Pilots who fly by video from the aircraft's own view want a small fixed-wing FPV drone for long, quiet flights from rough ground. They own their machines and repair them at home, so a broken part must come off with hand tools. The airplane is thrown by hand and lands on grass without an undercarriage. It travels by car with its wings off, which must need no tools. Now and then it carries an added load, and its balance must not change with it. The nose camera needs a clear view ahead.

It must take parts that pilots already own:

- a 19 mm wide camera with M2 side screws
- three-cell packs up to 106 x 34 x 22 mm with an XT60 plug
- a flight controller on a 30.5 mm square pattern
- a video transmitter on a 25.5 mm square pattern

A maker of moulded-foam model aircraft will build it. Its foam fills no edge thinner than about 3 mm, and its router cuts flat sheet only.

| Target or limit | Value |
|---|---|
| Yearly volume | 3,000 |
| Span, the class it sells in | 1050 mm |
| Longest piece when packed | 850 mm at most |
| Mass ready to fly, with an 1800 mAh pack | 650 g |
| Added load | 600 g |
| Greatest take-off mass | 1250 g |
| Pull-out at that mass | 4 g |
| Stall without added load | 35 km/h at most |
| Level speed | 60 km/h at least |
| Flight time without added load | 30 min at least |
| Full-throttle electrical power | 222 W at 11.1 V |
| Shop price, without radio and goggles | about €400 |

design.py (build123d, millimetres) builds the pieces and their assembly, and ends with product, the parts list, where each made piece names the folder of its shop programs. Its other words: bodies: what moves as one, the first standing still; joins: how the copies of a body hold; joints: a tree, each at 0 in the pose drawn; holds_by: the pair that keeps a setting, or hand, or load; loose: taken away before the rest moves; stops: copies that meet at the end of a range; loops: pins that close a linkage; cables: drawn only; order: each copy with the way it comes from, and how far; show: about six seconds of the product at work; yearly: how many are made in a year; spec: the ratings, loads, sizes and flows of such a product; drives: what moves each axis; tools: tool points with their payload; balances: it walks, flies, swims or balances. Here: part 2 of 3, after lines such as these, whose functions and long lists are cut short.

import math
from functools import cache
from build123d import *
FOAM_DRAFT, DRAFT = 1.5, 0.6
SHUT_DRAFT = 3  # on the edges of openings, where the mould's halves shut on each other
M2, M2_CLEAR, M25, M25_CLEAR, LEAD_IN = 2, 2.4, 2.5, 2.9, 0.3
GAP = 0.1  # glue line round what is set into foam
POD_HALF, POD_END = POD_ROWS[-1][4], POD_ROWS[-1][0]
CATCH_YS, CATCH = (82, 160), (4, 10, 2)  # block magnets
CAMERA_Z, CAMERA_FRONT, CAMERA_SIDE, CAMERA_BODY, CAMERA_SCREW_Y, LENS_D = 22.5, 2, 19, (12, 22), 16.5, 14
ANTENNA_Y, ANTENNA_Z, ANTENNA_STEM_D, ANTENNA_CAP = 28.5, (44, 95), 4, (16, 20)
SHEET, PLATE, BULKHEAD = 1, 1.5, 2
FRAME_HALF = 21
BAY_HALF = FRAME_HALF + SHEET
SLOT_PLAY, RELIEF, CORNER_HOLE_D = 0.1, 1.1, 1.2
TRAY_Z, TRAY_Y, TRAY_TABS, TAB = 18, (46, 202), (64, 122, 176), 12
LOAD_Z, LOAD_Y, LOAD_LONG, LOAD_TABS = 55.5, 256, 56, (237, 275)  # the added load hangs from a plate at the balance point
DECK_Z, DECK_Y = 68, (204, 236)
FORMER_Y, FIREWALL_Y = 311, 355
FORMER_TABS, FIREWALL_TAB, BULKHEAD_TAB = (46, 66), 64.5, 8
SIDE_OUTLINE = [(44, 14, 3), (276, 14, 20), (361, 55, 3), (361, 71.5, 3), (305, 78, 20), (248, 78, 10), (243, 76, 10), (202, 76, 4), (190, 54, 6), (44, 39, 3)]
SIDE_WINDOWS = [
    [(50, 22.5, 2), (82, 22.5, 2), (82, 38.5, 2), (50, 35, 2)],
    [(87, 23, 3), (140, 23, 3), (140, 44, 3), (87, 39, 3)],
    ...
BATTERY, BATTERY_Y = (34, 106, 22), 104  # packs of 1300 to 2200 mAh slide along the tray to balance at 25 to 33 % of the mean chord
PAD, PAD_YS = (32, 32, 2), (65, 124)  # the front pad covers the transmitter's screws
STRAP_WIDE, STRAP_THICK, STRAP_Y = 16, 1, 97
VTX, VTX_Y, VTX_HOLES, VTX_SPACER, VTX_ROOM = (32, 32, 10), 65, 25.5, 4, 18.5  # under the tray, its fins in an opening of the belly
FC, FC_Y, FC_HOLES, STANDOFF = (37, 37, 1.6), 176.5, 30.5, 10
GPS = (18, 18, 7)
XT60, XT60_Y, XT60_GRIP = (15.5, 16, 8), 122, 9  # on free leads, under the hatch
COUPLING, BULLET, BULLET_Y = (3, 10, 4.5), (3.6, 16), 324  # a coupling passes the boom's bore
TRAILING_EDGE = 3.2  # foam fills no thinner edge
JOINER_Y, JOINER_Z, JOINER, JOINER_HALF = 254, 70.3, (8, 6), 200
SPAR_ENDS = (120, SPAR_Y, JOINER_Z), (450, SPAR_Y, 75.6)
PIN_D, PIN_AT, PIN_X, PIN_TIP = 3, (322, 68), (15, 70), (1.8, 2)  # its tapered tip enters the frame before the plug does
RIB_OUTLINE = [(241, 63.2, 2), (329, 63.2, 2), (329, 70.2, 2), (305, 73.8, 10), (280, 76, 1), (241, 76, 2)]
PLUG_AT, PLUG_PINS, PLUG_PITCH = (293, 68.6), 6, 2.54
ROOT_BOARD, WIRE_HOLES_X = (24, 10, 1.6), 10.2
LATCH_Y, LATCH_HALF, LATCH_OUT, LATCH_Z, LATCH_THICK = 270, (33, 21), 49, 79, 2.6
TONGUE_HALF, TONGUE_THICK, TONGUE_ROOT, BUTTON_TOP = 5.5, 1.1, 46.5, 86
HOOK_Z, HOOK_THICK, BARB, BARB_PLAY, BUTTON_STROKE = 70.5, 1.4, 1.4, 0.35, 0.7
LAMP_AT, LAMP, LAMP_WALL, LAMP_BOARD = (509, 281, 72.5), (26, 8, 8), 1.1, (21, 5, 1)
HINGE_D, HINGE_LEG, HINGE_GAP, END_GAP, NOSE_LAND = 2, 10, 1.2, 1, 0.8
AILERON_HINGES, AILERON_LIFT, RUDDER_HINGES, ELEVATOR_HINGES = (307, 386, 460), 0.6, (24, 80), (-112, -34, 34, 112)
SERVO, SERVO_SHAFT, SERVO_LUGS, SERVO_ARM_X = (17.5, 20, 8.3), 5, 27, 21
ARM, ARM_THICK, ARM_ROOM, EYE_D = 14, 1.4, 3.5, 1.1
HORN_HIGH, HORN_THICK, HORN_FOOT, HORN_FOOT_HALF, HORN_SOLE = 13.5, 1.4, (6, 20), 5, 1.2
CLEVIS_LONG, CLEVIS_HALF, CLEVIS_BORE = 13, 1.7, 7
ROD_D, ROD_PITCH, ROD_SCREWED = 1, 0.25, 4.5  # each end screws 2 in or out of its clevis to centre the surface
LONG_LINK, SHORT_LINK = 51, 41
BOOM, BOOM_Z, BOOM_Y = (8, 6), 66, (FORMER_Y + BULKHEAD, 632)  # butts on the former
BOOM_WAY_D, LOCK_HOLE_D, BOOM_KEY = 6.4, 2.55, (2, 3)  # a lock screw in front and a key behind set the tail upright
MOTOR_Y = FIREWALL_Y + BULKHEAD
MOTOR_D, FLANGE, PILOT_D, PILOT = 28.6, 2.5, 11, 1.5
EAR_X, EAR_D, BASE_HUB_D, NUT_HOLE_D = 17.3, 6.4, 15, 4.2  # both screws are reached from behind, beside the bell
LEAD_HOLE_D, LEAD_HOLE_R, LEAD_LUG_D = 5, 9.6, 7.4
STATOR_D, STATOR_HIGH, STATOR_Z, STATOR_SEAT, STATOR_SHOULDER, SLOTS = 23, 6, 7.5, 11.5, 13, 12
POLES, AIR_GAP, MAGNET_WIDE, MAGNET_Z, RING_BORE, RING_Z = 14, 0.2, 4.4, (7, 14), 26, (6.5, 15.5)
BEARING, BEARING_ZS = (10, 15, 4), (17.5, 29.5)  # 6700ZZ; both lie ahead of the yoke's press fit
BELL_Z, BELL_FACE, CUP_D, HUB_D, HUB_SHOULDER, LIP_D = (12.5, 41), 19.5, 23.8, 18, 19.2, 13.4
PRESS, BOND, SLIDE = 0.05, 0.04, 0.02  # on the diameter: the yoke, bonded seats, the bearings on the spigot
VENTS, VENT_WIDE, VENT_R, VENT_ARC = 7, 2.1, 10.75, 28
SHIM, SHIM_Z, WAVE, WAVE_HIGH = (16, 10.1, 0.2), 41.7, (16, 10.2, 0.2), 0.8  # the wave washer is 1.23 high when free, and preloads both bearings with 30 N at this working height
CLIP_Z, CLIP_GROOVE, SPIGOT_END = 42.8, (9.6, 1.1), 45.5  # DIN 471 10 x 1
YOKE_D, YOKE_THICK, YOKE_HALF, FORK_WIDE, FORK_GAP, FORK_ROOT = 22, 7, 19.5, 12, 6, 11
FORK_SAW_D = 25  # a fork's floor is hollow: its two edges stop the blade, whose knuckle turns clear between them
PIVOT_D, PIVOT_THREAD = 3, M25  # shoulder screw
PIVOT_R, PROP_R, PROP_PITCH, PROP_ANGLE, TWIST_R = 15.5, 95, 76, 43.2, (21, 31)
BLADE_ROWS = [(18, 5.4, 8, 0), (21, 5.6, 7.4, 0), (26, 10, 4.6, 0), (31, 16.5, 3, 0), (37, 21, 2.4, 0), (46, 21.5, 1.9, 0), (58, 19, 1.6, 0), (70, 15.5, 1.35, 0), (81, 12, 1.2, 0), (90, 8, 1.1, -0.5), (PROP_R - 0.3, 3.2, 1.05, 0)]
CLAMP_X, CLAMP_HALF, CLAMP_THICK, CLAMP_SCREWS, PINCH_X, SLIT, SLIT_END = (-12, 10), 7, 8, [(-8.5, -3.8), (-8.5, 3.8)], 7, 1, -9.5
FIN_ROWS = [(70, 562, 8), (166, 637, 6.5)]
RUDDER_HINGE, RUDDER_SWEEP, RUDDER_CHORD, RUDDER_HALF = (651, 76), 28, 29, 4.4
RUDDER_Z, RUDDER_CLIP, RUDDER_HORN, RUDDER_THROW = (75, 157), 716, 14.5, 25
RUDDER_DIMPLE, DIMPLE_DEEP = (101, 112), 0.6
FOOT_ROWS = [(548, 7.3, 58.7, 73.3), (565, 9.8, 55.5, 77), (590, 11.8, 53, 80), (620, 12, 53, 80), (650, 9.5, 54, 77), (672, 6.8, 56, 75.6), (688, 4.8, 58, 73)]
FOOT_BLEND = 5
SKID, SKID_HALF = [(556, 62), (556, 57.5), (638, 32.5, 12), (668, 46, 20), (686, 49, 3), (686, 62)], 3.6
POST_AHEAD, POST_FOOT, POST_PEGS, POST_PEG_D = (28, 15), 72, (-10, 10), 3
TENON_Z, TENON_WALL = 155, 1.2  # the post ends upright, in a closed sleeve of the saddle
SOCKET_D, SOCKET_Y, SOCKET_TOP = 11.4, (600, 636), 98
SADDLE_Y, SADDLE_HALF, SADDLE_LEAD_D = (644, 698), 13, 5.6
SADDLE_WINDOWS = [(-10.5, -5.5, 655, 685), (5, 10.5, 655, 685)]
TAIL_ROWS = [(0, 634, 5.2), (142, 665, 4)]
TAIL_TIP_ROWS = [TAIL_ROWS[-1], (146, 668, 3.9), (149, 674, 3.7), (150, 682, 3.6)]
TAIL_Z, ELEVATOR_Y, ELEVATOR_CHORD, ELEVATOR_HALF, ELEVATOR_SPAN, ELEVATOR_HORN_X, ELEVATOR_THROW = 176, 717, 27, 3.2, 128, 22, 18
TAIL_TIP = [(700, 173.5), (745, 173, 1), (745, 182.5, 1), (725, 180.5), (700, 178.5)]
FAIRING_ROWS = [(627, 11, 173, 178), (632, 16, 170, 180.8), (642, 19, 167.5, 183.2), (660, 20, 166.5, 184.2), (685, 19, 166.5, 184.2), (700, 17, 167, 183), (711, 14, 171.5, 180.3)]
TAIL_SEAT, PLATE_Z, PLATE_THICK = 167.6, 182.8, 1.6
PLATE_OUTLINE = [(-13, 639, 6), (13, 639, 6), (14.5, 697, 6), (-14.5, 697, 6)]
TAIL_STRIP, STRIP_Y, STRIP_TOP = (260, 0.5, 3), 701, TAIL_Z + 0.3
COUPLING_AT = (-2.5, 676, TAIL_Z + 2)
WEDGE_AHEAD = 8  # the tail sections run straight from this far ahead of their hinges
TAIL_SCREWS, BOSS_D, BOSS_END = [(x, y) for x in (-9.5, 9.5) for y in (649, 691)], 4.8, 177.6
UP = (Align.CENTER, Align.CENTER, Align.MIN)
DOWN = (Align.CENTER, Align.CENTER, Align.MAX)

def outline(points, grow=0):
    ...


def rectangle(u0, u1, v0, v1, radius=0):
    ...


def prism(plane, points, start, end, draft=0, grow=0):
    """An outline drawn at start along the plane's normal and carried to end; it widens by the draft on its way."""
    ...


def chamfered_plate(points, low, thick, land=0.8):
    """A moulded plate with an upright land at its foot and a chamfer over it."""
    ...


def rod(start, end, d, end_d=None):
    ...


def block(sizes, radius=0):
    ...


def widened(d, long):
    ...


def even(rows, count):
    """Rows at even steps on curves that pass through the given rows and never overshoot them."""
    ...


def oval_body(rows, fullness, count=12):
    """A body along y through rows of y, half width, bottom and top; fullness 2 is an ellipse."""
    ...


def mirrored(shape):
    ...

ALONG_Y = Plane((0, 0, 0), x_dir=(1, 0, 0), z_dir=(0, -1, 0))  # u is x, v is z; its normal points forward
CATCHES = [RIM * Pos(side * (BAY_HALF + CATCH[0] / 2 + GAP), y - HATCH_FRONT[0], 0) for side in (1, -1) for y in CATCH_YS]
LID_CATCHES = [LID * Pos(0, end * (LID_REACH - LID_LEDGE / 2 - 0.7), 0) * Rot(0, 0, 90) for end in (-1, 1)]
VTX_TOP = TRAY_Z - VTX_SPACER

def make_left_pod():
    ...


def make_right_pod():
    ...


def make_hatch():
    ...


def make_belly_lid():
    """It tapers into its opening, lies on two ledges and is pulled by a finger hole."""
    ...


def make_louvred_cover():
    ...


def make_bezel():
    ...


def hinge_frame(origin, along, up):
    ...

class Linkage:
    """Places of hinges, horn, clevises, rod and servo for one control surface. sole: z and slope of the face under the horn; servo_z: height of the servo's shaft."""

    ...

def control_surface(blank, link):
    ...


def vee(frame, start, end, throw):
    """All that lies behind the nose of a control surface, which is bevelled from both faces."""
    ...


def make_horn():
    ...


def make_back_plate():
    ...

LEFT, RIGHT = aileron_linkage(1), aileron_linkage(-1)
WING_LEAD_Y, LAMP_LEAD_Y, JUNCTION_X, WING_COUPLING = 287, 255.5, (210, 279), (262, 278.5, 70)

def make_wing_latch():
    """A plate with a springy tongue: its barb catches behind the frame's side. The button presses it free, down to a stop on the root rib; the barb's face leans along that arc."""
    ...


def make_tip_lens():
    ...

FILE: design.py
# Fin and tailplane


def tail_section(plane, nose, thick, half, chord):
    """A symmetric section about the hinge: a round nose that far ahead, and a straight wedge from before the hinge to the trailing edge."""
    slope, start = (half - TRAILING_EDGE / 2) / chord, -WEDGE_AHEAD
    shoulder = (start, half - slope * start)
    upper = [shoulder, (-0.45 * nose, 0.96 * thick), (-0.7 * nose, thick), (-0.88 * nose, 0.78 * thick), (-0.97 * nose, 0.42 * thick)]
    points = [*upper, (-nose, 0), *((u, -v) for u, v in reversed(upper))]
    front = Edge.make_spline([Vector(p) for p in points], parameters=[0, 1.6, 2.8, 3.8, 4.5, 5.1, 5.7, 6.4, 7.4, 8.6, 10.2])
    wedge = Wire.make_polygon([points[-1], (chord, -TRAILING_EDGE / 2), (chord, TRAILING_EDGE / 2), shoulder], close=False)
    return plane * Wire([front, *wedge.edges()])


SWEEP = math.radians(RUDDER_SWEEP)
RUDDER_WEDGE = math.degrees(math.atan((RUDDER_HALF - TRAILING_EDGE / 2) / RUDDER_CHORD / math.cos(SWEEP)))


def hinge_y(z):
    return RUDDER_HINGE[0] + (z - RUDDER_HINGE[1]) * math.tan(SWEEP)


def on_fin(along, ahead):
    """y and z of a point that far up the rudder's hinge and that far ahead of it."""
    return RUDDER_HINGE[0] + along * math.sin(SWEEP) - ahead * math.cos(SWEEP), RUDDER_HINGE[1] + along * math.cos(SWEEP) + ahead * math.sin(SWEEP)


def fin_band(front, rear, low, high):
    """The outline between two lines ahead of the hinge and two heights."""
    return [(hinge_y(z) - ahead / math.cos(SWEEP), z) for ahead, z in ((front, low), (rear, low), (rear, high), (front, high))]


RUDDER = Linkage(hinge_frame((0, *on_fin(RUDDER_HORN, 0)), (0, -math.sin(SWEEP), -math.cos(SWEEP)), (1, 0, 0)), (-RUDDER_HALF, RUDDER_WEDGE), 1.6 - RUDDER_HALF, LONG_LINK,
                 [RUDDER_HORN - along for along in RUDDER_HINGES], hand=-1, case_aft=True)
FIN_TOP = FIN_ROWS[-1][0]


@cache
def fin_blade():
    return Solid.make_loft([tail_section(Plane((0, hinge_y(z), z), x_dir=(0, 1, 0)), hinge_y(z) - nose, thick, RUDDER_HALF, RUDDER_CHORD) for z, nose, thick in FIN_ROWS], ruled=True)


@cache
def fin_skin():
    with BuildPart() as fin:
        add(fin_blade())
        add(oval_body(FOOT_ROWS, 2))
        fillet(fin.edges(Select.NEW), FOOT_BLEND)
        add(prism(Plane.YZ, SKID, -SKID_HALF, SKID_HALF))
        add(prism(Plane.YZ, fin_band(HINGE_GAP / 2, -80, RUDDER_Z[0] - END_GAP, FIN_TOP + 5), -20, 20), mode=Mode.SUBTRACT)
    return fin.part


POST_BAND = fin_band(*POST_AHEAD, POST_FOOT, TENON_Z)
TENON_Y = (POST_BAND[3][0], POST_BAND[2][0])
POST_OUTLINE = [(*p, 1.5) for p in (*POST_BAND[:3], (TENON_Y[1], FIN_TOP), (TENON_Y[0], FIN_TOP), POST_BAND[3])]
SADDLE_SLEEVE = rectangle(-PLATE - TENON_WALL, TENON_WALL, TENON_Y[0] - TENON_WALL, TENON_Y[1] + TENON_WALL, 0.8)
RUDDER_LEAD, RUDDER_PLUG = -9.5, 38  # along the hinge, and ahead of it
POST_HOLES = [on_fin(along, sum(POST_AHEAD) / 2) for along in POST_PEGS]
SOCKET_TAB = fin_band(*POST_AHEAD, BOOM_Z + BOOM[0] / 2 + 0.8, SOCKET_TOP)
FIN_LEAD = POST_AHEAD[1] - 2.2


def fin_rooms(side):
    """What is moulded into the inner face of the left (1) or right (-1) half."""
    def room(points, deep, grow=0, draft=FOAM_DRAFT):
        return prism(Plane.YZ, points, side * deep, -side, draft, grow)
    return [
        rod((0, FOOT_ROWS[0][0] - 5, BOOM_Z), (0, SOCKET_Y[0], BOOM_Z), BOOM[0] + GAP),
        rod((0, SOCKET_Y[0] - 0.5, BOOM_Z), (0, SOCKET_Y[1] + 0.5, BOOM_Z), SOCKET_D + 2 * GAP),
        room(fin_band(POST_AHEAD[0] + GAP, FIN_LEAD - 2, BOOM_Z, FIN_TOP + 2), PLATE),
        room(rectangle(SOCKET_Y[1] - 1, SOCKET_Y[1] + 11, BOOM_Z - 4, BOOM_Z + 11, 3), 3.5),
        room(rectangle(SOCKET_Y[1] + 4, SOCKET_Y[1] + 30, BOOM_Z - 5, BOOM_Z + 4, 3), 3.6),
        room(rectangle(TENON_Y[0] - TENON_WALL, TENON_Y[1] + TENON_WALL, TENON_Z, FIN_TOP + 2), TENON_WALL + 2 * GAP + PLATE * (side < 0), 2 * GAP),
        *([room([on_fin(RUDDER_LEAD + along, ahead) for along, ahead in ((-3.2, FIN_LEAD), (3.2, FIN_LEAD), (3.2, 55), (-3.2, 55))], 3.4, draft=SHUT_DRAFT)] if side < 0 else []),  # rudder lead and its coupling
        *RUDDER.hinge_holes(-1),
        room([(616, 122, 2), (638, 117, 2), (659, 158, 2), (646, 158, 2)], 2.8),
        RUDDER.servo_pocket(),
    ]


def fin_half(side):
    with BuildPart() as half:
        add(fin_skin())
        split(bisect_by=Plane.YZ, keep=Keep.TOP if side > 0 else Keep.BOTTOM)
        for room in fin_rooms(side):
            add(room, mode=Mode.SUBTRACT)
    return half.part


def make_left_fin():
    return fin_half(1)


def make_right_fin():
    return fin_half(-1)


def rudder_blank():
    with BuildPart() as rudder:
        add(fin_blade())
        add(vee(RUDDER.frame, -120, 60, RUDDER_THROW), mode=Mode.INTERSECT)
        add(prism(Plane.YZ, [(600, RUDDER_Z[0]), (RUDDER_CLIP, RUDDER_Z[0]), (RUDDER_CLIP, RUDDER_Z[1], 3), (600, RUDDER_Z[1])], -20, 20), mode=Mode.INTERSECT)
        dimple = prism(Plane.YZ, [(*p, 1.5) for p in fin_band(-5, -17, *RUDDER_DIMPLE)], 1, 10, 10)
        add(dimple.cut(Pos(-DIMPLE_DEEP, 0, 0) * fin_blade()), mode=Mode.SUBTRACT)
    return rudder.part


def make_rudder():
    return control_surface(rudder_blank(), RUDDER)


def socket_bore():
    """The boom's seat, with three ribs without draft that centre the boom and a key for its notch; behind the shoulder, the way for the leads."""
    front, rear = SOCKET_Y
    seat, end = BOOM[0] + 0.05, Location(Plane((0, BOOM_Y[1], BOOM_Z), x_dir=(1, 0, 0), z_dir=(0, -1, 0)))
    long = BOOM_Y[1] - front
    rib = [(seat / 2, 0), (SOCKET_D / 2, 0), (SOCKET_D / 2, long), (seat / 2 + 0.4, long), (seat / 2, long - 2)]
    with BuildPart() as bore:
        add(rod((0, 0, 0), (0, 0, long + 1), seat + 0.2, widened(seat + 0.2, long)))
        with PolarLocations(0, 3, start_angle=90):
            add(prism(Plane.XZ, rib, -0.5, 0.5), mode=Mode.SUBTRACT)
        add(prism(Plane.XY, rectangle(-BOOM_KEY[0] / 2, BOOM_KEY[0] / 2, -SOCKET_D / 2, -BOOM[1] / 2 - 0.1), 0, BOOM_KEY[1] - 0.2), mode=Mode.SUBTRACT)
        add(rod((0, 0, 0), (0, 0, BOOM_Y[1] - rear - 1), BOOM[1], widened(BOOM[1], 5)))
    return end * bore.part


def make_tail_socket():
    """A sleeve on the boom's end with a pegged tab for the fin post."""
    with BuildPart() as socket:
        add(rod((0, SOCKET_Y[0], BOOM_Z), (0, SOCKET_Y[1], BOOM_Z), SOCKET_D))
        add(prism(Plane.YZ, SOCKET_TAB, 0, PLATE))
        add([rod((0.5, y, z), (-PLATE + 0.1, y, z), POST_PEG_D - 0.05) for y, z in POST_HOLES])
        add(socket_bore(), mode=Mode.SUBTRACT)
    return socket.part


SADDLE_THICK = TAIL_SEAT - FIN_TOP
SADDLE_LEAD = (0, hinge_y(FIN_TOP) - FIN_LEAD / math.cos(SWEEP))


def make_tail_saddle():
    """The tailplane's seat, with four hollow columns and a closed sleeve that is glued over the fin post."""
    with BuildPart() as saddle:
        add(prism(Plane.XY, rectangle(-SADDLE_HALF, SADDLE_HALF, *SADDLE_Y, 4), FIN_TOP, TAIL_SEAT))
        add([prism(Plane.XY, rectangle(*window, 2), FIN_TOP, TAIL_SEAT) for window in SADDLE_WINDOWS], mode=Mode.SUBTRACT)
        add(prism(Plane.XY, SADDLE_SLEEVE, TENON_Z + 1, FIN_TOP, DRAFT))
        add(prism(Plane.XY, rectangle(-PLATE, 0, *TENON_Y), FIN_TOP, TENON_Z, DRAFT, 0.02), mode=Mode.SUBTRACT)
        add([rod((x, y, TAIL_SEAT), (x, y, BOSS_END), BOSS_D, BOSS_D - 0.25) for x, y in TAIL_SCREWS])
        add([rod((x, y, FIN_TOP), (x, y, BOSS_END), 2.4, widened(2.4, BOSS_END - FIN_TOP)) for x, y in TAIL_SCREWS], mode=Mode.SUBTRACT)
        with Locations((SADDLE_LEAD[0], SADDLE_LEAD[1] + 1, FIN_TOP)):
            Cylinder(SADDLE_LEAD_D / 2, SADDLE_THICK, align=UP, mode=Mode.SUBTRACT)
    return saddle.part


ELEVATOR_WEDGE = math.degrees(math.atan((ELEVATOR_HALF - TRAILING_EDGE / 2) / ELEVATOR_CHORD))
ELEVATOR = Linkage(Pos(ELEVATOR_HORN_X, ELEVATOR_Y, TAIL_Z), (-ELEVATOR_HALF, ELEVATOR_WEDGE), TAIL_SEAT + SERVO[2] / 2 + 0.2 - TAIL_Z, SHORT_LINK, [x - ELEVATOR_HORN_X for x in ELEVATOR_HINGES])


@cache
def tail_blade():
    def section(x, nose, thick):
        return tail_section(Plane((x, ELEVATOR_Y, TAIL_Z), x_dir=(0, 1, 0), z_dir=(1, 0, 0)), ELEVATOR_Y - nose, thick, ELEVATOR_HALF, ELEVATOR_CHORD)
    x, nose, thick = TAIL_ROWS[-1]
    tip = Solid.make_loft([section(*row) for row in TAIL_TIP_ROWS])
    with BuildPart() as blade:
        add(Solid.make_loft([section(-x, nose, thick), *(section(*row) for row in TAIL_ROWS)], ruled=True))
        add([tip, mirrored(tip)])
    return blade.part


def tail_pockets():
    """What is moulded into the tailplane's underside."""
    return [
        prism(Plane.XY, rectangle(-SADDLE_HALF - 9, SADDLE_HALF + 9, 630, 712), TAIL_SEAT, 160),
        ELEVATOR.servo_pocket(),
        prism(Plane.XY, rectangle(-SADDLE_HALF + 1, 2, 656, 684, 1.5), COUPLING_AT[2], 160, FOAM_DRAFT),
        prism(Plane.XY, rectangle(-4, 3.5, 680, SADDLE_LEAD[1] + 5, 1.5), COUPLING_AT[2], 160, FOAM_DRAFT),
        prism(Plane.XY, rectangle(-TAIL_STRIP[0] / 2, TAIL_STRIP[0] / 2, STRIP_Y - TAIL_STRIP[1] / 2, STRIP_Y + TAIL_STRIP[1] / 2), STRIP_TOP, 160, FOAM_DRAFT, GAP),
        *(rod((x, y, PLATE_Z + 1), (x, y, 160), BOSS_D + 0.4, BOSS_D + 0.9) for x, y in TAIL_SCREWS),
    ]


@cache
def tail_outside():
    tip = TAIL_TIP_ROWS[-1][0]
    with BuildPart() as tail:
        add(tail_blade())
        add(oval_body(FAIRING_ROWS, 3, 18))
        add([prism(Plane.YZ, TAIL_TIP, side * (tip - 2.5), side * (tip + 1)) for side in (1, -1)])
        add(prism(Plane.XY, rectangle(-ELEVATOR_SPAN - END_GAP, ELEVATOR_SPAN + END_GAP, ELEVATOR_Y - HINGE_GAP / 2, 760), TAIL_Z + 5, 160, FOAM_DRAFT / 3), mode=Mode.SUBTRACT)
        add(prism(Plane.XY, PLATE_OUTLINE, PLATE_Z, 190, FOAM_DRAFT, 2 * GAP), mode=Mode.SUBTRACT)
    return tail.part


def make_tailplane():
    with BuildPart() as tail:
        add(tail_outside())
        for pocket in tail_pockets():
            add(pocket, mode=Mode.SUBTRACT)
        add(ELEVATOR.hinge_holes(-1), mode=Mode.SUBTRACT)
    return tail.part


def elevator_blank():
    return tail_blade() & vee(ELEVATOR.frame, -ELEVATOR_SPAN - ELEVATOR_HORN_X, ELEVATOR_SPAN - ELEVATOR_HORN_X, ELEVATOR_THROW)


def make_elevator():
    return control_surface(elevator_blank(), ELEVATOR)


def make_tail_plate():
    """The plate on the tailplane; four screws from below draw its bosses onto the saddle's columns."""
    with BuildPart() as plate:
        add(chamfered_plate(PLATE_OUTLINE, PLATE_Z, PLATE_THICK))
        add([rod((x, y, PLATE_Z), (x, y, BOSS_END), BOSS_D, BOSS_D - 0.2) for x, y in TAIL_SCREWS])
        add([rod((x, y, BOSS_END), (x, y, PLATE_Z), 1.8, 1.7) for x, y in TAIL_SCREWS], mode=Mode.SUBTRACT)
    return plate.part


# Propeller blade: x outward from the pivot, y along the pivot, z aft

BLADE_ROOT_WIDE, BLADE_ROOT_R, BLADE_BORE = FORK_GAP - 0.2, PIVOT_R - FORK_ROOT - 0.05, PIVOT_D + 0.1


def blade_angle(radius):
    return math.atan(PROP_PITCH / (2 * math.pi * radius)) * min(1, max(0, (radius - TWIST_R[0]) / (TWIST_R[1] - TWIST_R[0])))


def blade_section(radius, chord, thick, sweep):
    place = Plane((radius - PIVOT_R, sweep, 0), x_dir=(0, math.cos(blade_angle(radius)), math.sin(blade_angle(radius))), z_dir=(1, 0, 0))
    points = []
    for k in range(16):
        u, v = math.cos(math.radians(11.25 + 22.5 * k)), math.sin(math.radians(11.25 + 22.5 * k))
        half = math.copysign(0.5 * abs(v) ** 0.3 + (thick / 2 - 0.5) * abs(v) * (1 - 0.3 * u * min(chord / 15, 1)), v)
        points.append(Vector(u * chord / 2, half - 0.002 * chord**2 * (1 - u * u)))
    return place * Wire([Edge.make_spline(points, periodic=True, parameters=list(range(17)))])


@cache
def blade_blank():
    """The square heel stops the blade open against the yoke, its flat back stops it folded; the root runs out into the blade as a wedge."""
    r = BLADE_ROOT_R
    root = [(-r, -r, 0.5), (YOKE_THICK / 2 + 0.8, -r, 3), (13, -0.4), (13, 0.1), (YOKE_THICK / 2 + 0.8, r, 3), (-r, r, r - 0.01)]
    with BuildPart() as blade:
        add(prism(ALONG_Y, root, -BLADE_ROOT_WIDE / 2, BLADE_ROOT_WIDE / 2))
        add(Solid.make_loft([blade_section(*row) for row in even(BLADE_ROWS, 32)]))
    return blade.part


def make_blade():
    with BuildPart() as blade:
        add(blade_blank())
        add(rod((0, -5, 0), (0, 5, 0), BLADE_BORE), mode=Mode.SUBTRACT)
    return blade.part




def tabbed(low, high, tabs, long):
    """The edge at +x, rising in y, with tabs that reach through the frame's side; a notch beside each root clears the cutter's radius."""
    points = [(FRAME_HALF, low)]
    for middle in tabs:
        rise = [(FRAME_HALF, -long / 2 - 2 * RELIEF - 0.2), (FRAME_HALF - RELIEF - 0.2, -long / 2 - 2 * RELIEF - 0.2, RELIEF), (FRAME_HALF - RELIEF - 0.2, -long / 2, RELIEF), (BAY_HALF - GAP, -long / 2, 0.5)]
        points += [(x, middle + y, *r) for x, y, *r in rise] + [(x, middle - y, *r) for x, y, *r in reversed(rise)]
    return points + [(FRAME_HALF, high)]


def symmetric(half):
    return half + [(-x, y, *r) for x, y, *r in reversed(half)]


def square(y, side):
    return [(i * side / 2, y + j * side / 2) for i in (-1, 1) for j in (-1, 1)]


def slot_for(centre, tab, thick, angle=0):
    return centre, tab + thick + 2 * SLOT_PLAY, thick + SLOT_PLAY, angle


def strap_slots(y):
    return [slot_for((side * (STRAP_X + 0.2), y), STRAP_WIDE, PLATE, 90) for side in (1, -1)]


MOTOR_SCREWS = [(EAR_X, 0), (-EAR_X, 0)]
MORTISES = [rectangle(y, y + BULKHEAD, z - BULKHEAD_TAB / 2, z + BULKHEAD_TAB / 2) for y, z in (*((FORMER_Y, z) for z in FORMER_TABS), (FIREWALL_Y, FIREWALL_TAB))]
MORTISE_CORNERS = [(corner.X, corner.Y, CORNER_HOLE_D) for mortise in MORTISES for corner in outline(mortise, SLOT_PLAY / 2).vertices()]
BOARD_WINDOW = rectangle(PLUG_AT[0] - 11.4, PLUG_AT[0] + 11.4, PLUG_AT[1] - 3.6, PLUG_AT[1] + 3.6, RELIEF)
LATCH_WINDOW = (LATCH_Y - TONGUE_HALF - 1.5, LATCH_Y + TONGUE_HALF + 1.5, HOOK_Z - 2.6)
STRAP_X = BATTERY[0] / 2 + STRAP_THICK / 2
RIB_NOTCH = [(LATCH_WINDOW[1], RIB_OUTLINE[4][1]), (LATCH_WINDOW[1], HOOK_Z - BUTTON_STROKE, RELIEF), (LATCH_WINDOW[0], HOOK_Z - BUTTON_STROKE, RELIEF), (LATCH_WINDOW[0], RIB_OUTLINE[4][1])]
PLATES = {
    "frame_side": dict(
        thick=SHEET, outline=SIDE_OUTLINE, windows=[*SIDE_WINDOWS, BOARD_WINDOW, rectangle(*LATCH_WINDOW, HOOK_Z + HOOK_THICK + 0.1, RELIEF)],
        slots=[slot_for((y, z + SHEET / 2), TAB, SHEET) for z, tabs in ((TRAY_Z, TRAY_TABS), (LOAD_Z, LOAD_TABS), (DECK_Z, [sum(DECK_Y) / 2])) for y in tabs], mortises=MORTISES,
        holes=[(JOINER_Y, JOINER_Z, JOINER[0] + 0.1), (*PIN_AT, PIN_D + 0.1), *MORTISE_CORNERS]),
    "tray": dict(  # closed over the video transmitter; a finger passes the strap through the first window
        thick=SHEET, outline=symmetric(tabbed(*TRAY_Y, TRAY_TABS, TAB)), windows=[rectangle(-11.5, 11.5, 86, 108, 4), rectangle(-10, 10, 141, 155, 4), rectangle(-6, 6, 166, 196, 3)], slots=strap_slots(STRAP_Y),
        holes=[*((x, y, 3.4) for x, y in square(FC_Y, FC_HOLES)), *((x, y, M2_CLEAR) for x, y in square(VTX_Y, VTX_HOLES))]),
    "load_plate": dict(
        thick=SHEET, outline=symmetric(tabbed(LOAD_Y - LOAD_LONG / 2, LOAD_Y + LOAD_LONG / 2, LOAD_TABS, TAB)), windows=[rectangle(-13, 13, y - 4, y + 6, 3) for y in (LOAD_TABS[0], LOAD_TABS[1] - 2)],
        slots=strap_slots(LOAD_Y), holes=[]),
    "deck": dict(thick=SHEET, outline=symmetric(tabbed(*DECK_Y, [sum(DECK_Y) / 2], TAB)), windows=[rectangle(-14, 14, DECK_Y[1] - 10, DECK_Y[1] - 2.5, 2)], slots=[], holes=[]),
    "former": dict(
        thick=BULKHEAD, outline=symmetric([(14, 32, 3), *tabbed(36, 74, FORMER_TABS, BULKHEAD_TAB), (17, 77, 3)]), windows=[rectangle(-15.5, 15.5, 37, 56, 4)], slots=[],
        holes=[(0, BOOM_Z, BOOM_WAY_D), *((x, BOOM_Z + y, M25_CLEAR) for x, y in CLAMP_SCREWS)]),
    "firewall": dict(  # a beam, so that air passes over and under it into the motor
        thick=BULKHEAD, outline=symmetric([*tabbed(58, 71.4, [FIREWALL_TAB], BULKHEAD_TAB), (12, 71.4, 4), (4, 75, 6)]), windows=[], slots=[],
        holes=[(0, BOOM_Z, PILOT_D + 0.1), *((x, BOOM_Z + y, NUT_HOLE_D) for x, y in MOTOR_SCREWS)]),
    "root_rib": dict(thick=PLATE, outline=[*RIB_OUTLINE[:5], *RIB_NOTCH, RIB_OUTLINE[5]], windows=[BOARD_WINDOW], slots=[], holes=[(JOINER_Y, JOINER_Z, JOINER[0] + 0.1), (*PIN_AT, PIN_D + 0.1)]),
    "fin_post": dict(thick=PLATE, outline=POST_OUTLINE, windows=[], slots=[], holes=[(y, z, POST_PEG_D) for y, z in POST_HOLES]),
}


def plate(name):
    sizes = PLATES[name]
    with BuildPart() as piece:
        with BuildSketch():
            add(Face(outline(sizes["outline"]), [outline(window) for window in sizes["windows"]]))
            for centre, long, wide, angle in sizes["slots"]:
                with Locations(centre):
                    SlotOverall(long, wide, rotation=angle, mode=Mode.SUBTRACT)
            for mortise in sizes.get("mortises", ()):
                add(Face(outline(mortise, SLOT_PLAY / 2)), mode=Mode.SUBTRACT)
            for x, y, d in sizes["holes"]:
                with Locations((x, y)):
                    Circle(d / 2, mode=Mode.SUBTRACT)
        extrude(amount=sizes["thick"], dir=(0, 0, 1))
    return piece.part


def make_frame_side():
    return plate("frame_side")


def make_tray():
    return plate("tray")


def make_load_plate():
    return plate("load_plate")


def make_deck():
    return plate("deck")


def make_former():
    return plate("former")


def make_firewall():
    return plate("firewall")


def make_root_rib():
    return plate("root_rib")


def make_fin_post():
    return plate("fin_post")


CLAMP_OUTLINE = rectangle(*CLAMP_X, -CLAMP_HALF, CLAMP_HALF, 1)
CLAMP_BORE = BOOM[0] + 0.02


def make_boom_clamp():
    """Two jaws on a thin hinge, screwed to the former. The pinch screw takes up the play, at 0.15 N m."""
    with BuildPart() as clamp:
        add(prism(Plane.XY, CLAMP_OUTLINE, 0, CLAMP_THICK))
        Cylinder(CLAMP_BORE / 2, CLAMP_THICK, align=UP, mode=Mode.SUBTRACT)
        with Locations((0, 0, CLAMP_THICK)):
            Cone(CLAMP_BORE / 2, CLAMP_BORE / 2 + LEAD_IN, LEAD_IN, align=DOWN, mode=Mode.SUBTRACT)
        with Locations((SLIT_END, 0, 0)):
            Box(CLAMP_X[1] - SLIT_END, SLIT, CLAMP_THICK, align=(Align.MIN, Align.CENTER, Align.MIN), mode=Mode.SUBTRACT)
        with Locations(*CLAMP_SCREWS):
            Cylinder(M25 / 2, CLAMP_THICK, align=UP, mode=Mode.SUBTRACT)
        middle = CLAMP_THICK / 2
        add([rod((x, 0, middle), (x, jaw * CLAMP_HALF, middle), d) for x, jaw, d in ((PINCH_X, 1, M2_CLEAR), (PINCH_X, -1, M2), (0, 1, M25))], mode=Mode.SUBTRACT)
    return clamp.part


# Motor: z runs aft from the firewall. Profiles are radius and z

BASE_BORE, SPIGOT_R, FLANGE_R = BOOM[0] + 0.1, (BEARING[0] - SLIDE) / 2, EAR_X + EAR_D / 2 + 0.2
BASE_REAR = [(SPIGOT_R - LEAD_IN, SPIGOT_END), (SPIGOT_R, SPIGOT_END - LEAD_IN), (SPIGOT_R, BEARING_ZS[0]), (STATOR_SEAT / 2 - 0.2, BEARING_ZS[0]), (STATOR_SEAT / 2, BEARING_ZS[0] - LEAD_IN), (STATOR_SEAT / 2, STATOR_Z),
             (STATOR_SHOULDER / 2, STATOR_Z), (STATOR_SHOULDER / 2, FLANGE), (FLANGE_R, FLANGE)]
BASE_FRONT = [(PILOT_D / 2 - LEAD_IN, -PILOT), (PILOT_D / 2, LEAD_IN - PILOT), (PILOT_D / 2, 0), (FLANGE_R, 0)]
HUB_R, RIM_R, YOKE_Z = (HUB_D + PRESS) / 2, (RING_BORE - BOND) / 2, BELL_Z[1] - YOKE_THICK
BELL_REAR = [(HUB_R - LEAD_IN, BELL_Z[1]), (HUB_R, BELL_Z[1] - 2 * LEAD_IN), (HUB_R, YOKE_Z), (HUB_SHOULDER / 2, YOKE_Z), (HUB_SHOULDER / 2, BELL_FACE), (MOTOR_D / 2 - 0.5, BELL_FACE), (MOTOR_D / 2, BELL_FACE - 0.5), (MOTOR_D / 2, RING_Z[1])]
BELL_FRONT = [(RIM_R - 0.2, BELL_Z[0]), (RIM_R, BELL_Z[0] + LEAD_IN), (RIM_R, RING_Z[1]), (MOTOR_D / 2, RING_Z[1])]
SEAT_R, CUP_FLOOR = (BEARING[1] + BOND) / 2, BEARING_ZS[0]
BELL_BORE = [(CUP_D / 2, BELL_Z[0]), (CUP_D / 2, CUP_FLOOR), (SEAT_R + LEAD_IN, CUP_FLOOR), (SEAT_R, CUP_FLOOR + LEAD_IN), (SEAT_R, BEARING_ZS[1] + BEARING[2]), (LIP_D / 2, BEARING_ZS[1] + BEARING[2]), (LIP_D / 2, BELL_Z[1])]
SPACER, SPACER_LONG = (BEARING[1] - 0.06, LIP_D), BEARING_ZS[1] - BEARING_ZS[0] - BEARING[2]
INNER_SPACER, INNER_SPACER_LONG = (11.6, BEARING[0] + 0.1), SHIM_Z - BEARING_ZS[1] - BEARING[2]
COMB_SLOT, FLANGE_BLEND = MAGNET_WIDE + 0.1, 2.2


def turned(profile):
    with BuildPart() as piece:
        with BuildSketch(Plane.XZ):
            add(Face(outline(profile)))
        revolve(axis=Axis.Z)
    return piece.part


def tube(sizes, long):
    with BuildPart() as piece:
        Cylinder(sizes[0] / 2, long, align=UP)
        Cylinder(sizes[1] / 2, long, align=UP, mode=Mode.SUBTRACT)
    return piece.part


def flange_outline():
    """A hub with two ears and a lug for the leads; the stator's face stays open to the air."""
    with BuildSketch() as shape:
        Circle(BASE_HUB_D / 2)
        SlotCenterToCenter(2 * EAR_X, EAR_D)
        with Locations((0, LEAD_HOLE_R / 2)):
            SlotCenterToCenter(LEAD_HOLE_R, LEAD_LUG_D, rotation=90)
        fillet([v for v in shape.vertices() if abs(math.hypot(v.X, v.Y) - BASE_HUB_D / 2) < 1e-3], FLANGE_BLEND)
    return shape.sketch

def make_motor_base():
    """The fixed flange and the hollow spigot that the boom passes through."""
    bore = BASE_BORE / 2
    with BuildPart() as base:
        add(turned([*BASE_REAR, *BASE_FRONT[::-1], (bore, -PILOT), (bore, SPIGOT_END - LEAD_IN), (bore + LEAD_IN, SPIGOT_END)]))
        add(Pos(0, 0, CLIP_Z) * tube((MOTOR_D, CLIP_GROOVE[0]), CLIP_GROOVE[1]), mode=Mode.SUBTRACT)
        extrude(flange_outline(), amount=SPIGOT_END, both=True, mode=Mode.INTERSECT)
        with BuildSketch():
            with Locations(*MOTOR_SCREWS):
                Circle(M25_CLEAR / 2)
            with Locations((0, LEAD_HOLE_R)):
                Circle(LEAD_HOLE_D / 2)
        extrude(amount=FLANGE, mode=Mode.SUBTRACT)
    return base.part


def make_bell():
    """A vented cup; the comb in its rim spaces the magnets and sets their depth."""
    with BuildPart() as bell:
        add(turned([*BELL_REAR, *BELL_FRONT[-2::-1], *BELL_BORE]))
        with BuildSketch(Plane.XY.offset(CUP_FLOOR)):
            for k in range(VENTS):
                SlotArc(Edge.make_circle(VENT_R, start_angle=360 * k / VENTS - VENT_ARC / 2, end_angle=360 * k / VENTS + VENT_ARC / 2), VENT_WIDE)
        extrude(amount=BELL_FACE - CUP_FLOOR, mode=Mode.SUBTRACT)
        with BuildSketch(Plane.XY.offset(BELL_Z[0])):
            with PolarLocations(RIM_R - 0.5, POLES):
                Rectangle(3, COMB_SLOT)
        extrude(amount=MAGNET_Z[1] - BELL_Z[0], mode=Mode.SUBTRACT)
    return bell.part


def make_flux_ring():
    """Its wall of 1.3 carries the magnets' flux below the knee of the steel."""
    inside, outside, long = RING_BORE / 2, MOTOR_D / 2, RING_Z[1] - RING_Z[0]
    return turned([(inside, 0), (outside, 0), (outside, long), (inside + LEAD_IN, long), (inside, long - LEAD_IN)])


def make_bearing_spacer():
    return tube(SPACER, SPACER_LONG)


def make_inner_spacer():
    return tube(INNER_SPACER, INNER_SPACER_LONG)


YOKE_BLEND, FORK_BORE = 2.2, PIVOT_D + 0.05
FORK_SAW_X = FORK_ROOT + math.sqrt(FORK_SAW_D**2 - YOKE_THICK**2) / 2


def yoke_outline(grow=0, blend=YOKE_BLEND):
    with BuildSketch() as shape:
        Circle(YOKE_D / 2 + grow)
        RectangleRounded(2 * (YOKE_HALF + grow), FORK_WIDE + 2 * grow, 1 + grow)
        fillet([v for v in shape.vertices() if abs(math.hypot(v.X, v.Y) - YOKE_D / 2 - grow) < 1e-3 and abs(v.Y) > 1], blend)
    return shape.sketch


def make_yoke():
    """The ring on the bell's hub, with a fork for each blade."""
    middle = YOKE_THICK / 2
    with BuildPart() as yoke:
        extrude(yoke_outline(), amount=YOKE_THICK)
        Cylinder(HUB_D / 2, YOKE_THICK, align=UP, mode=Mode.SUBTRACT)
        Cone(HUB_D / 2 + LEAD_IN, HUB_D / 2, LEAD_IN, align=UP, mode=Mode.SUBTRACT)
        with Locations((0, 0, middle)), PolarLocations(FORK_SAW_X, 2):
            Cylinder(FORK_SAW_D / 2, FORK_GAP, rotation=(90, 0, 0), mode=Mode.SUBTRACT)
        for side in (1, -1):
            add([rod((side * PIVOT_R, 0, middle), (side * PIVOT_R, side * way * FORK_WIDE, middle), d) for way, d in ((1, FORK_BORE), (-1, PIVOT_THREAD))], mode=Mode.SUBTRACT)
    return yoke.part


# Circuit boards

PLUG_XS = [(k - (PLUG_PINS - 1) / 2) * PLUG_PITCH for k in range(PLUG_PINS)]
WIRE_HOLES = [(side * WIRE_HOLES_X, k * 2.4) for side in (-1, 1) for k in (-1, 0, 1)]
PIN_HOLE_D, WIRE_HOLE_D, LAMP_HOLE_D, BOARD_CORNER = 1, 0.8, 0.6, 1
LAMP_HOLES = [(x, -0.9) for x in (-2, 0, 2)]


def board(sizes, corner, holes):
    with BuildPart() as piece:
        with BuildSketch():
            RectangleRounded(sizes[0], sizes[1], corner)
            for d, places in holes.items():
                with Locations(*places):
                    Circle(d / 2, mode=Mode.SUBTRACT)
        extrude(amount=sizes[2])
    return piece.part


def make_wing_board():
    return board(ROOT_BOARD, BOARD_CORNER, {PIN_HOLE_D: [(x, 0) for x in PLUG_XS], WIRE_HOLE_D: WIRE_HOLES})


def make_pod_board():
    return make_wing_board()


def make_lamp_board():
    return board(LAMP_BOARD, 2, {LAMP_HOLE_D: LAMP_HOLES})


# Bought pieces


@cache
def screw(d, long, head, high, key):
    with BuildPart() as piece:
        Cylinder(head / 2, high, align=UP)
        fillet(piece.edges().sort_by(Axis.Z)[-1], (0.5 if head > 1.85 * d else 0.1) * high)
        Cylinder(d / 2, long, align=DOWN)
        with BuildSketch(Plane.XY.offset(high)):
            RegularPolygon(key / 2, 6, major_radius=False)
        extrude(amount=-high / 2, mode=Mode.SUBTRACT)
    return piece.part


PIVOT_SHOULDER = (FORK_WIDE + FORK_GAP) / 2


def make_pivot_screw():
    with BuildPart() as piece:
        add(screw(PIVOT_THREAD, FORK_WIDE, 4.5, 1.8, 2))
        Cylinder(PIVOT_D / 2, PIVOT_SHOULDER, align=DOWN)
    return piece.part


def make_press_nut():
    with BuildPart() as nut:
        Cylinder(6.3 / 2, 1.5, align=UP)
        Cylinder(NUT_HOLE_D / 2, 0.9, align=DOWN)
        Cylinder(M25 / 2, 4, mode=Mode.SUBTRACT)
    return nut.part


def make_wave_washer():
    outside, inside, thick = WAVE
    wave, turns = (WAVE_HIGH - thick) / 2, [math.radians(10 * k) for k in range(36)]
    rims = [Edge.make_spline([(d / 2 * math.cos(a), d / 2 * math.sin(a), wave + wave * math.cos(3 * a)) for a in turns], periodic=True) for d in (inside, outside)]
    with BuildPart() as washer:
        extrude(Face.make_surface_from_curves(*rims), amount=thick, dir=(0, 0, 1))
    return washer.part


def tapered_tube(sizes, long, tip, both=False):
    """A carbon tube whose first end, or both, is ground to a lead-in."""
    (outside, inside), (end, run) = (d / 2 for d in sizes), tip
    far = [(outside, long - run), (end / 2, long)] if both else [(outside, long)]
    return turned([(inside, 0), (end / 2, 0), (outside, run), *far, (inside, long)])


def make_boom():
    """Along z, with +y down: the lock screw's hole and the socket's notch lie on one line."""
    long, (wide, deep) = BOOM_Y[1] - BOOM_Y[0], BOOM_KEY
    with BuildPart() as boom:
        add(tapered_tube(BOOM, long, (BOOM[0] - 2 * LEAD_IN, LEAD_IN)))
        add(rod((0, 0, CLAMP_THICK / 2), (0, BOOM[0], CLAMP_THICK / 2), LOCK_HOLE_D), mode=Mode.SUBTRACT)
        with Locations((0, BOOM[0] / 2, long)):
            Box(wide + 0.05, BOOM[0] / 2, deep, align=DOWN, mode=Mode.SUBTRACT)
    return boom.part


TOOTH_WIDE, COIL_OVER = 1.5, 2


def stator_iron():
    with BuildPart() as core:
        with BuildSketch():
            Circle(STATOR_D / 2)
            Circle(STATOR_D / 2 - 0.8, mode=Mode.SUBTRACT)
            with PolarLocations(STATOR_D / 2, SLOTS, start_angle=180 / SLOTS):
                Rectangle(3, 1.3, mode=Mode.SUBTRACT)
            with PolarLocations(STATOR_D / 2 - 2.6, SLOTS):
                Rectangle(4.4, TOOTH_WIDE)
            Circle(STATOR_SEAT / 2 + 1.3)
            Circle(STATOR_SEAT / 2 + 0.02, mode=Mode.SUBTRACT)
        extrude(amount=STATOR_HIGH)
    return core.part


def make_stator_core():
    return stator_iron()


def make_stator_winding():
    with BuildPart() as winding:
        with PolarLocations(0, SLOTS):
            add(prism(Plane.YZ, rectangle(-1.7, 1.7, -COIL_OVER, STATOR_HIGH + COIL_OVER, 1.5), STATOR_SEAT / 2 + 1.4, STATOR_D / 2 - 1.1))
        add(Pos(0, 0, -COIL_OVER + 0.4) * tube((STATOR_SEAT + 4, STATOR_SHOULDER + 0.6), 0.8))
        add(stator_iron(), mode=Mode.SUBTRACT)
    return winding.part


def make_rotor_magnet():
    with BuildPart() as magnet:
        with BuildSketch():
            Circle(RING_BORE / 2 - 0.02)
            Circle(STATOR_D / 2 + AIR_GAP, mode=Mode.SUBTRACT)
            Rectangle(RING_BORE, MAGNET_WIDE, align=(Align.MIN, Align.CENTER), mode=Mode.INTERSECT)
        extrude(amount=MAGNET_Z[1] - MAGNET_Z[0])
    return magnet.part


def bearing_ring(inside, outside):
    c, high = 0.15, BEARING[2]
    return turned([(inside + c, 0), (outside - c, 0), (outside, c), (outside, high - c), (outside - c, high), (inside + c, high), (inside, high - c), (inside, c)])


def make_bearing_inner():
    return bearing_ring(BEARING[0] / 2, 6.1)


def make_bearing_outer():
    return bearing_ring(6.12, BEARING[1] / 2)


def make_circlip():
    inner, lug, wide, gap = CLIP_GROOVE[0] / 2, 3.3, 1.8, 2.4
    with BuildPart() as ring:
        with BuildSketch():
            with Locations((0, 0.2 * wide)):
                Circle(inner + 0.8 * wide)
            with Locations((0, -0.6 * inner)):
                Rectangle(gap + 6, inner + lug, align=(Align.CENTER, Align.MAX))
            Circle(inner + lug, mode=Mode.INTERSECT)
            Circle(inner, mode=Mode.SUBTRACT)
            Rectangle(gap, inner + 2 * lug, align=(Align.CENTER, Align.MAX), mode=Mode.SUBTRACT)
            with Locations((-2.7, -6), (2.7, -6)):
                Circle(0.75, mode=Mode.SUBTRACT)
        extrude(amount=1)
    return ring.part


def make_servo_case():
    tall, long, thick = SERVO
    with BuildPart() as case:
        with Locations((-SERVO_ARM_X, SERVO_SHAFT - long / 2, 0)):
            Box(tall, long, thick, align=(Align.MIN, Align.CENTER, Align.CENTER))
            with Locations((12.4, 0, 0)):
                Box(1.2, SERVO_LUGS, thick, align=(Align.MIN, Align.CENTER, Align.CENTER))
        add(rod((tall - SERVO_ARM_X, 0, 0), (-1.8, 0, 0), thick - 0.3))
        add(rod((-5, 0, 0), (0, 0, 0), 3.96), mode=Mode.SUBTRACT)
    return case.part


def make_servo_arm():
    with BuildPart() as arm:
        with BuildSketch(Plane.YZ):
            Circle(3)
            Polygon((-2.4, 0), (-1.8, -ARM), (1.8, -ARM), (2.4, 0), align=None)
            with Locations((0, -ARM)):
                Circle(2)
            with Locations(*[(0, -ARM + 3 * k) for k in range(3)]):
                Circle(EYE_D / 2, mode=Mode.SUBTRACT)
        extrude(amount=ARM_THICK / 2, both=True)
        add([rod((-4.96, 0, 0), (0, 0, 0), 3.9), rod((0, 0, 0), (1.6, 0, 0), 3.2)])
    return arm.part


def make_clevis():
    """Two springy cheeks; the pin of one snaps into the other. Drawn shut."""
    with BuildPart() as clevis:
        add(prism(Plane.YZ, rectangle(-CLEVIS_LONG / 2, 1.8, -1.5, 1.5, 1), -CLEVIS_HALF, CLEVIS_HALF))
        add(rod((0, 1 - CLEVIS_LONG / 2, 0), (0, -CLEVIS_LONG, 0), 2.8))
        with Locations((0, -4.6, 0)):
            Box(HORN_THICK + 0.2, 8, 5, align=(Align.CENTER, Align.MIN, Align.CENTER), mode=Mode.SUBTRACT)
        add(rod((-CLEVIS_HALF, 0, 0), (CLEVIS_HALF, 0, 0), EYE_D - 0.1))
        add(rod((0, -CLEVIS_LONG, 0), (0, CLEVIS_BORE - CLEVIS_LONG, 0), ROD_D), mode=Mode.SUBTRACT)
    return clevis.part


HINGE_R, HINGE_TONGUE, HINGE_PIN_D, HINGE_BARBS = HINGE_D / 2 - 0.02, 0.7, 0.7, 4


def hinge_leg(aft):
    """A barbed leg along y, from just outside the knuckle."""
    root, shank = HINGE_R + 0.07, 3
    pitch = (HINGE_LEG - shank) / HINGE_BARBS
    teeth = [(r, shank + k * pitch) for k in range(1, HINGE_BARBS + 1) for r in (0.6, HINGE_R)]
    return Rot(-90 * aft, 0, 0) * turned([(0, root), (HINGE_R, root), (HINGE_R, shank), *teeth[:-1], (0, HINGE_LEG)])


def make_hinge_fork():
    with BuildPart() as fork:
        Sphere(HINGE_R - 0.01)
        add(rod((0, 0, 0), (0, -2, 0), 2 * HINGE_R - 0.01))
        Box(HINGE_TONGUE + 0.1, 2 * HINGE_R + 0.14, HINGE_D, mode=Mode.SUBTRACT)
        add([hinge_leg(-1), rod((-0.6, 0, 0), (0.6, 0, 0), HINGE_PIN_D)])
    return fork.part


def make_hinge_tongue():
    with BuildPart() as tongue:
        with BuildSketch(Plane.YZ):
            with Locations((0.8, 0)):
                SlotCenterToCenter(1.6, 1.7)
            Circle(HINGE_PIN_D / 2 + 0.03, mode=Mode.SUBTRACT)
        extrude(amount=HINGE_TONGUE / 2, both=True)
        add(hinge_leg(1))
    return tongue.part


def make_camera():
    """A 19 mm micro camera; its lens looks along -y from the origin."""
    front, rear = (y - CAMERA_FRONT for y in CAMERA_BODY)
    with BuildPart() as camera:
        add(prism(ALONG_Y, rectangle(-CAMERA_SIDE / 2, CAMERA_SIDE / 2, -CAMERA_SIDE / 2, CAMERA_SIDE / 2, 2), -rear, -front))
        add([rod((0, 0, 0), (0, 7, 0), LENS_D), rod((0, 7, 0), (0, front, 0), 12)])
        add(rod((0, 0, 0), (0, 1.5, 0), 10), mode=Mode.SUBTRACT)
        y = CAMERA_SCREW_Y - CAMERA_FRONT
        add([rod((side * 5, y, 0), (side * 10, y, 0), 2) for side in (1, -1)], mode=Mode.SUBTRACT)
    return camera.part


def make_camera_glass():
    with BuildPart() as glass:
        with Locations((0, 11.7, 0)):
            Sphere(12)
        add(rod((0, -1, 0), (0, 1.5, 0), 10), mode=Mode.INTERSECT)
    return glass.part


def make_antenna():
    low, high = ANTENNA_Z
    with BuildPart() as antenna:
        with Locations((0, 0, high - low)):
            Cylinder(ANTENNA_CAP[0] / 2, ANTENNA_CAP[1], align=DOWN)
        fillet(antenna.edges().filter_by(GeomType.CIRCLE), 2)
        Cylinder(ANTENNA_STEM_D / 2, high - low - 1, align=UP)
    return antenna.part


def make_video_transmitter():
    with BuildPart() as unit:
        add(block(VTX, 3))
        with Locations((0, 0, VTX[2])):
            with GridLocations(3.5, 1, 6, 1):
                Box(1.8, VTX[1], 2, align=DOWN, mode=Mode.SUBTRACT)
        with Locations(*square(0, VTX_HOLES)):
            Cylinder(1, 5, align=UP, mode=Mode.SUBTRACT)
    return unit.part


PORT_PITCH, FC_PORT_Y, PORT_HIGH, LEAD_PLUG = 2.95, 12, 1.5, (2.4, 7.7, 10)
FC_PORTS = {name: (k - 2) * PORT_PITCH for k, name in enumerate(("right aileron", "rudder", "speed controller", "elevator", "left aileron"))}
# Upright sockets at a pitch of 1: x, y and pins. Only the two serial ones, both of 5 V, take each other's plug
FC_SOCKETS = {"camera": (11.5, -3.5, 3), "receiver": (-11.5, 3.5, 4), "satellite": (-3.5, 3.5, 4), "video": (-11, -3.5, 5), "lamps": (8, 3.5, 6)}


def small_plug(name):
    return FC_SOCKETS[name][2] + 1, 2.4, 5


def make_flight_controller():
    """A wing controller with its processor, upright USB socket, a row of keyed servo ports and five small sockets."""
    with BuildPart() as unit:
        add(block(FC, 3))
        with Locations((0, 0, FC[2])):
            with Locations((0, FC_PORT_Y)):
                Box(len(FC_PORTS) * PORT_PITCH + 0.6, LEAD_PLUG[1] + 1.2, PORT_HIGH + 4, align=UP)
            with Locations(*[(x, FC_PORT_Y, PORT_HIGH) for x in FC_PORTS.values()]):
                add(block((LEAD_PLUG[0] - 0.02, *LEAD_PLUG[1:]), 0.5), mode=Mode.SUBTRACT)
            for name, (x, y, _) in FC_SOCKETS.items():
                long, wide, high = small_plug(name)
                add(Pos(x, y, 0) * block((long + 1.2, wide + 1.2, PORT_HIGH + 3)))
                add(Pos(x, y, PORT_HIGH) * block((long, wide - 0.02, high), 0.3), mode=Mode.SUBTRACT)
            with Locations((0.5, -4.5)):
                Box(10, 10, 1.5, align=UP)
            with Locations((0, -14.5)):
                Box(9, 3.2, 7, align=UP)
        with Locations(*square(0, FC_HOLES)):
            Cylinder(1.6, FC[2], align=UP, mode=Mode.SUBTRACT)
    return unit.part


def make_standoff():
    with BuildPart() as post:
        with BuildSketch():
            RegularPolygon(5.5 / 2, 6, major_radius=False)
            Circle(1.5, mode=Mode.SUBTRACT)
        extrude(amount=STANDOFF)
    return post.part


def make_battery():
    with BuildPart() as pack:
        Box(*BATTERY, align=UP)
        fillet(pack.edges(), 2)
    return pack.part


def strap(inside):
    loop = rectangle(-BATTERY[0] / 2, BATTERY[0] / 2, 0, inside)
    with BuildPart() as band:
        add(prism(ALONG_Y, [(*p, 0.4) for p in loop], -STRAP_WIDE / 2, STRAP_WIDE / 2, grow=STRAP_THICK))
        add(prism(ALONG_Y, loop, -STRAP_WIDE / 2, STRAP_WIDE / 2), mode=Mode.SUBTRACT)
    return band.part


def xt60_body(start, end, grow=0):
    x, z = XT60[0] / 2, XT60[2] / 2
    return prism(ALONG_Y, [(-x, -1.5), (2.5 - x, -z), (x, -z), (x, z), (2.5 - x, z), (-x, 1.5)], -start, -end, grow=grow)


def make_power_socket():
    with BuildPart() as socket:
        add(xt60_body(0, XT60[1]))
        add(xt60_body(0, 7.6, -0.8), mode=Mode.SUBTRACT)
    return socket.part


def make_battery_plug():
    with BuildPart() as plug:
        add([xt60_body(-XT60_GRIP, 0), xt60_body(0, 7.5, -0.79)])
    return plug.part


def make_coupling():
    with BuildPart() as coupling:
        Box(*COUPLING)
        fillet(coupling.edges().filter_by(Axis.Y), 0.4)
    return coupling.part


def make_bullet():
    with BuildPart() as bullet:
        Cylinder(BULLET[0] / 2, BULLET[1], align=UP)
    return bullet.part


def make_wing_plug():
    """A six-pin header on z = 0."""
    with BuildPart() as plug:
        Box(PLUG_PINS * PLUG_PITCH, PLUG_PITCH, 2.5, align=UP)
        with Locations(*[(x, 0, -3) for x in PLUG_XS]):
            Box(0.64, 0.64, 11.5, align=UP)
    return plug.part


def make_wing_socket():
    with BuildPart() as socket:
        Box(PLUG_PINS * PLUG_PITCH, 2.5, 8.5, align=UP)
        with Locations(*[(x, 0, 0) for x in PLUG_XS]):
            Box(0.6, 0.6, 3, align=DOWN)
            with Locations((0, 0, 8.5)):
                Box(0.9, 0.9, 6.5, align=DOWN, mode=Mode.SUBTRACT)
    return socket.part


# Places

MOTOR = Location(Plane((0, MOTOR_Y, BOOM_Z), x_dir=(1, 0, 0), z_dir=(0, 1, 0)))
ROTOR = MOTOR * Rot(0, 0, 180 + PROP_ANGLE)
BLADES = [ROTOR * Rot(0, 0, turn) * Pos(PIVOT_R, 0, YOKE_Z + YOKE_THICK / 2) for turn in (0, 180)]
CLAMP = Location(Plane((0, FORMER_Y + BULKHEAD, BOOM_Z), x_dir=(1, 0, 0), z_dir=(0, 1, 0)))
SIDES = (1, -1)
LAMPS = [Location(Plane((side * LAMP_AT[0], *LAMP_AT[1:]), x_dir=(0, side, 0), z_dir=(side, 0, 0))) for side in SIDES]
LATCHES = [Pos(0, LATCH_Y, 0) * Rot(0, 0, turn) for turn in (0, 180)]
POD_BOARDS = [Location(Plane((side * BAY_HALF, *PLUG_AT), x_dir=(0, 1, 0), z_dir=(side, 0, 0))) for side in SIDES]
WING_BOARDS = [Location(Plane((side * (POD_HALF + PLATE + ROOT_BOARD[2]), *PLUG_AT), x_dir=(0, 1, 0), z_dir=(-side, 0, 0))) for side in SIDES]
LINKS = {"left aileron": LEFT, "right aileron": RIGHT, "rudder": RUDDER, "elevator": ELEVATOR}
TRAY_TOP = TRAY_Z + SHEET
FC_TOP = TRAY_TOP + STANDOFF + FC[2]
BATTERY_TOP = TRAY_TOP + PAD[2] + BATTERY[2]
XT60_Z = BATTERY_TOP + XT60[2] / 2
HINGES = [(name, place) for name, link in LINKS.items() for place in link.hinges]
FLAT, LEAD_Z = Rot(0, 90, 0), LOAD_Z + 5
COUPLINGS = {
    "left aileron": Pos(*WING_COUPLING) * Rot(0, 0, -90) * FLAT, "right aileron": Pos(-WING_COUPLING[0], *WING_COUPLING[1:]) * Rot(0, 0, 90) * FLAT,
    "rudder": RUDDER.frame * Pos(RUDDER_HORN - RUDDER_LEAD, -RUDDER_PLUG, -1.9) * Rot(0, 0, 180) * FLAT, "elevator": Pos(*COUPLING_AT) * Pos(0, 0, -COUPLING[2] / 2) * Rot(0, 0, 180),
    "rudder lead": Pos(-2, FORMER_Y - 15, LEAD_Z + 2), "elevator lead": Pos(2, FORMER_Y - 15, LEAD_Z + 2),
}
BULLETS = [(x, BULLET_Y, 50) for x in (-14, -8.5, -3)]
SOCKETS = {name: Pos(x, FC_Y + y, FC_TOP + PORT_HIGH) for name, (x, y, _) in FC_SOCKETS.items()}
GPS_Y = DECK_Y[0] + 2 + GPS[1] / 2
BELOW = Rot(180, 0, 0)
SPAR_WAY = Vector(SPAR_ENDS[1]) - Vector(SPAR_ENDS[0])


def standing(x):
    """A plate drawn in y and z, from x to x + its thickness."""
    return Location(Plane.YZ.offset(x))


def facing(origin, way):
    return Location(Plane(origin, z_dir=way))


def sided(side, point):
    x, y, z = point
    return side * x, y, z


if __name__ == "__main__":
    frame_side, root_rib, horn, blade, latch, lens = make_frame_side(), make_root_rib(), make_horn(), make_blade(), make_wing_latch(), make_tip_lens()
    magnet, catch, servo, arm, clevis = make_rotor_magnet(), block(CATCH), make_servo_case(), make_servo_arm(), make_clevis()
    back_plate, fork, tongue = make_back_plate(), make_hinge_fork(), make_hinge_tongue()
    assembly = Compound(children=[
        Location() * make_left_pod(),  # Left pod-1
        Location() * make_right_pod(),  # Right pod-1
        Location() * make_hatch(),  # Hatch-1
        *[place * catch for place in [*(place * Pos(0, 0, -CATCH[2]) for place in CATCHES), *LID_CATCHES]],  # Pod magnet
        *[place * catch for place in CATCHES],  # Hatch magnet
        Location() * make_belly_lid(),  # Belly lid-1
        *[place * Pos(0, 0, -CATCH[2]) * catch for place in LID_CATCHES],  # Lid magnet
        Location() * make_louvred_cover(),  # Louvred cover-1
        Location() * make_bezel(),  # Bezel-1
        Pos(0, CAMERA_FRONT, CAMERA_Z) * make_camera(),  # Camera-1
        Pos(0, CAMERA_FRONT, CAMERA_Z) * make_camera_glass(),  # Camera glass-1
        *[facing((side * (CAMERA_SIDE / 2 + 1.45), CAMERA_SCREW_Y, CAMERA_Z), (side, 0, 0)) * screw(2, 5, 3.8, 2, 1.5) for side in SIDES],  # Camera screw
        Pos(0, ANTENNA_Y, ANTENNA_Z[0]) * make_antenna(),  # Antenna-1
        *[standing(x) * frame_side for x in (FRAME_HALF, -BAY_HALF)],  # Frame side
        Pos(0, 0, TRAY_Z) * make_tray(),  # Tray-1
        Pos(0, 0, LOAD_Z) * make_load_plate(),  # Load plate-1
        Pos(0, LOAD_Y, LOAD_Z - 3) * strap(SHEET + 3),  # Load strap-1
        Pos(0, 0, DECK_Z) * make_deck(),  # Deck-1
        Location(ALONG_Y.offset(-FORMER_Y - BULKHEAD)) * make_former(),  # Former-1
        Location(ALONG_Y.offset(-MOTOR_Y)) * make_firewall(),  # Firewall-1
        *[MOTOR * Pos(x, y, -BULKHEAD) * BELOW * make_press_nut() for x, y in MOTOR_SCREWS],  # Press nut
        CLAMP * make_boom_clamp(),  # Boom clamp-1
        *[CLAMP * Pos(x, y, -BULKHEAD) * BELOW * screw(2.5, 8, 4.5, 2.5, 2) for x, y in CLAMP_SCREWS],  # Clamp screw
        CLAMP * Pos(PINCH_X, CLAMP_HALF, CLAMP_THICK / 2) * Rot(-90, 0, 0) * screw(2, 12, 3.8, 2, 1.5),  # Pinch screw-1
        CLAMP * Pos(0, CLAMP_HALF, CLAMP_THICK / 2) * Rot(-90, 0, 0) * screw(2.5, 5, 4.5, 2.5, 2),  # Lock screw-1
        Pos(0, VTX_Y, VTX_TOP) * BELOW * make_video_transmitter(),  # Video transmitter-1
        *[Pos(x, y, VTX_TOP) * tube((4, 2.2), VTX_SPACER) for x, y in square(VTX_Y, VTX_HOLES)],  # Transmitter spacer
        *[Pos(x, y, TRAY_TOP) * screw(2, 8, 4, 0.6, 1.3) for x, y in square(VTX_Y, VTX_HOLES)],  # Transmitter screw
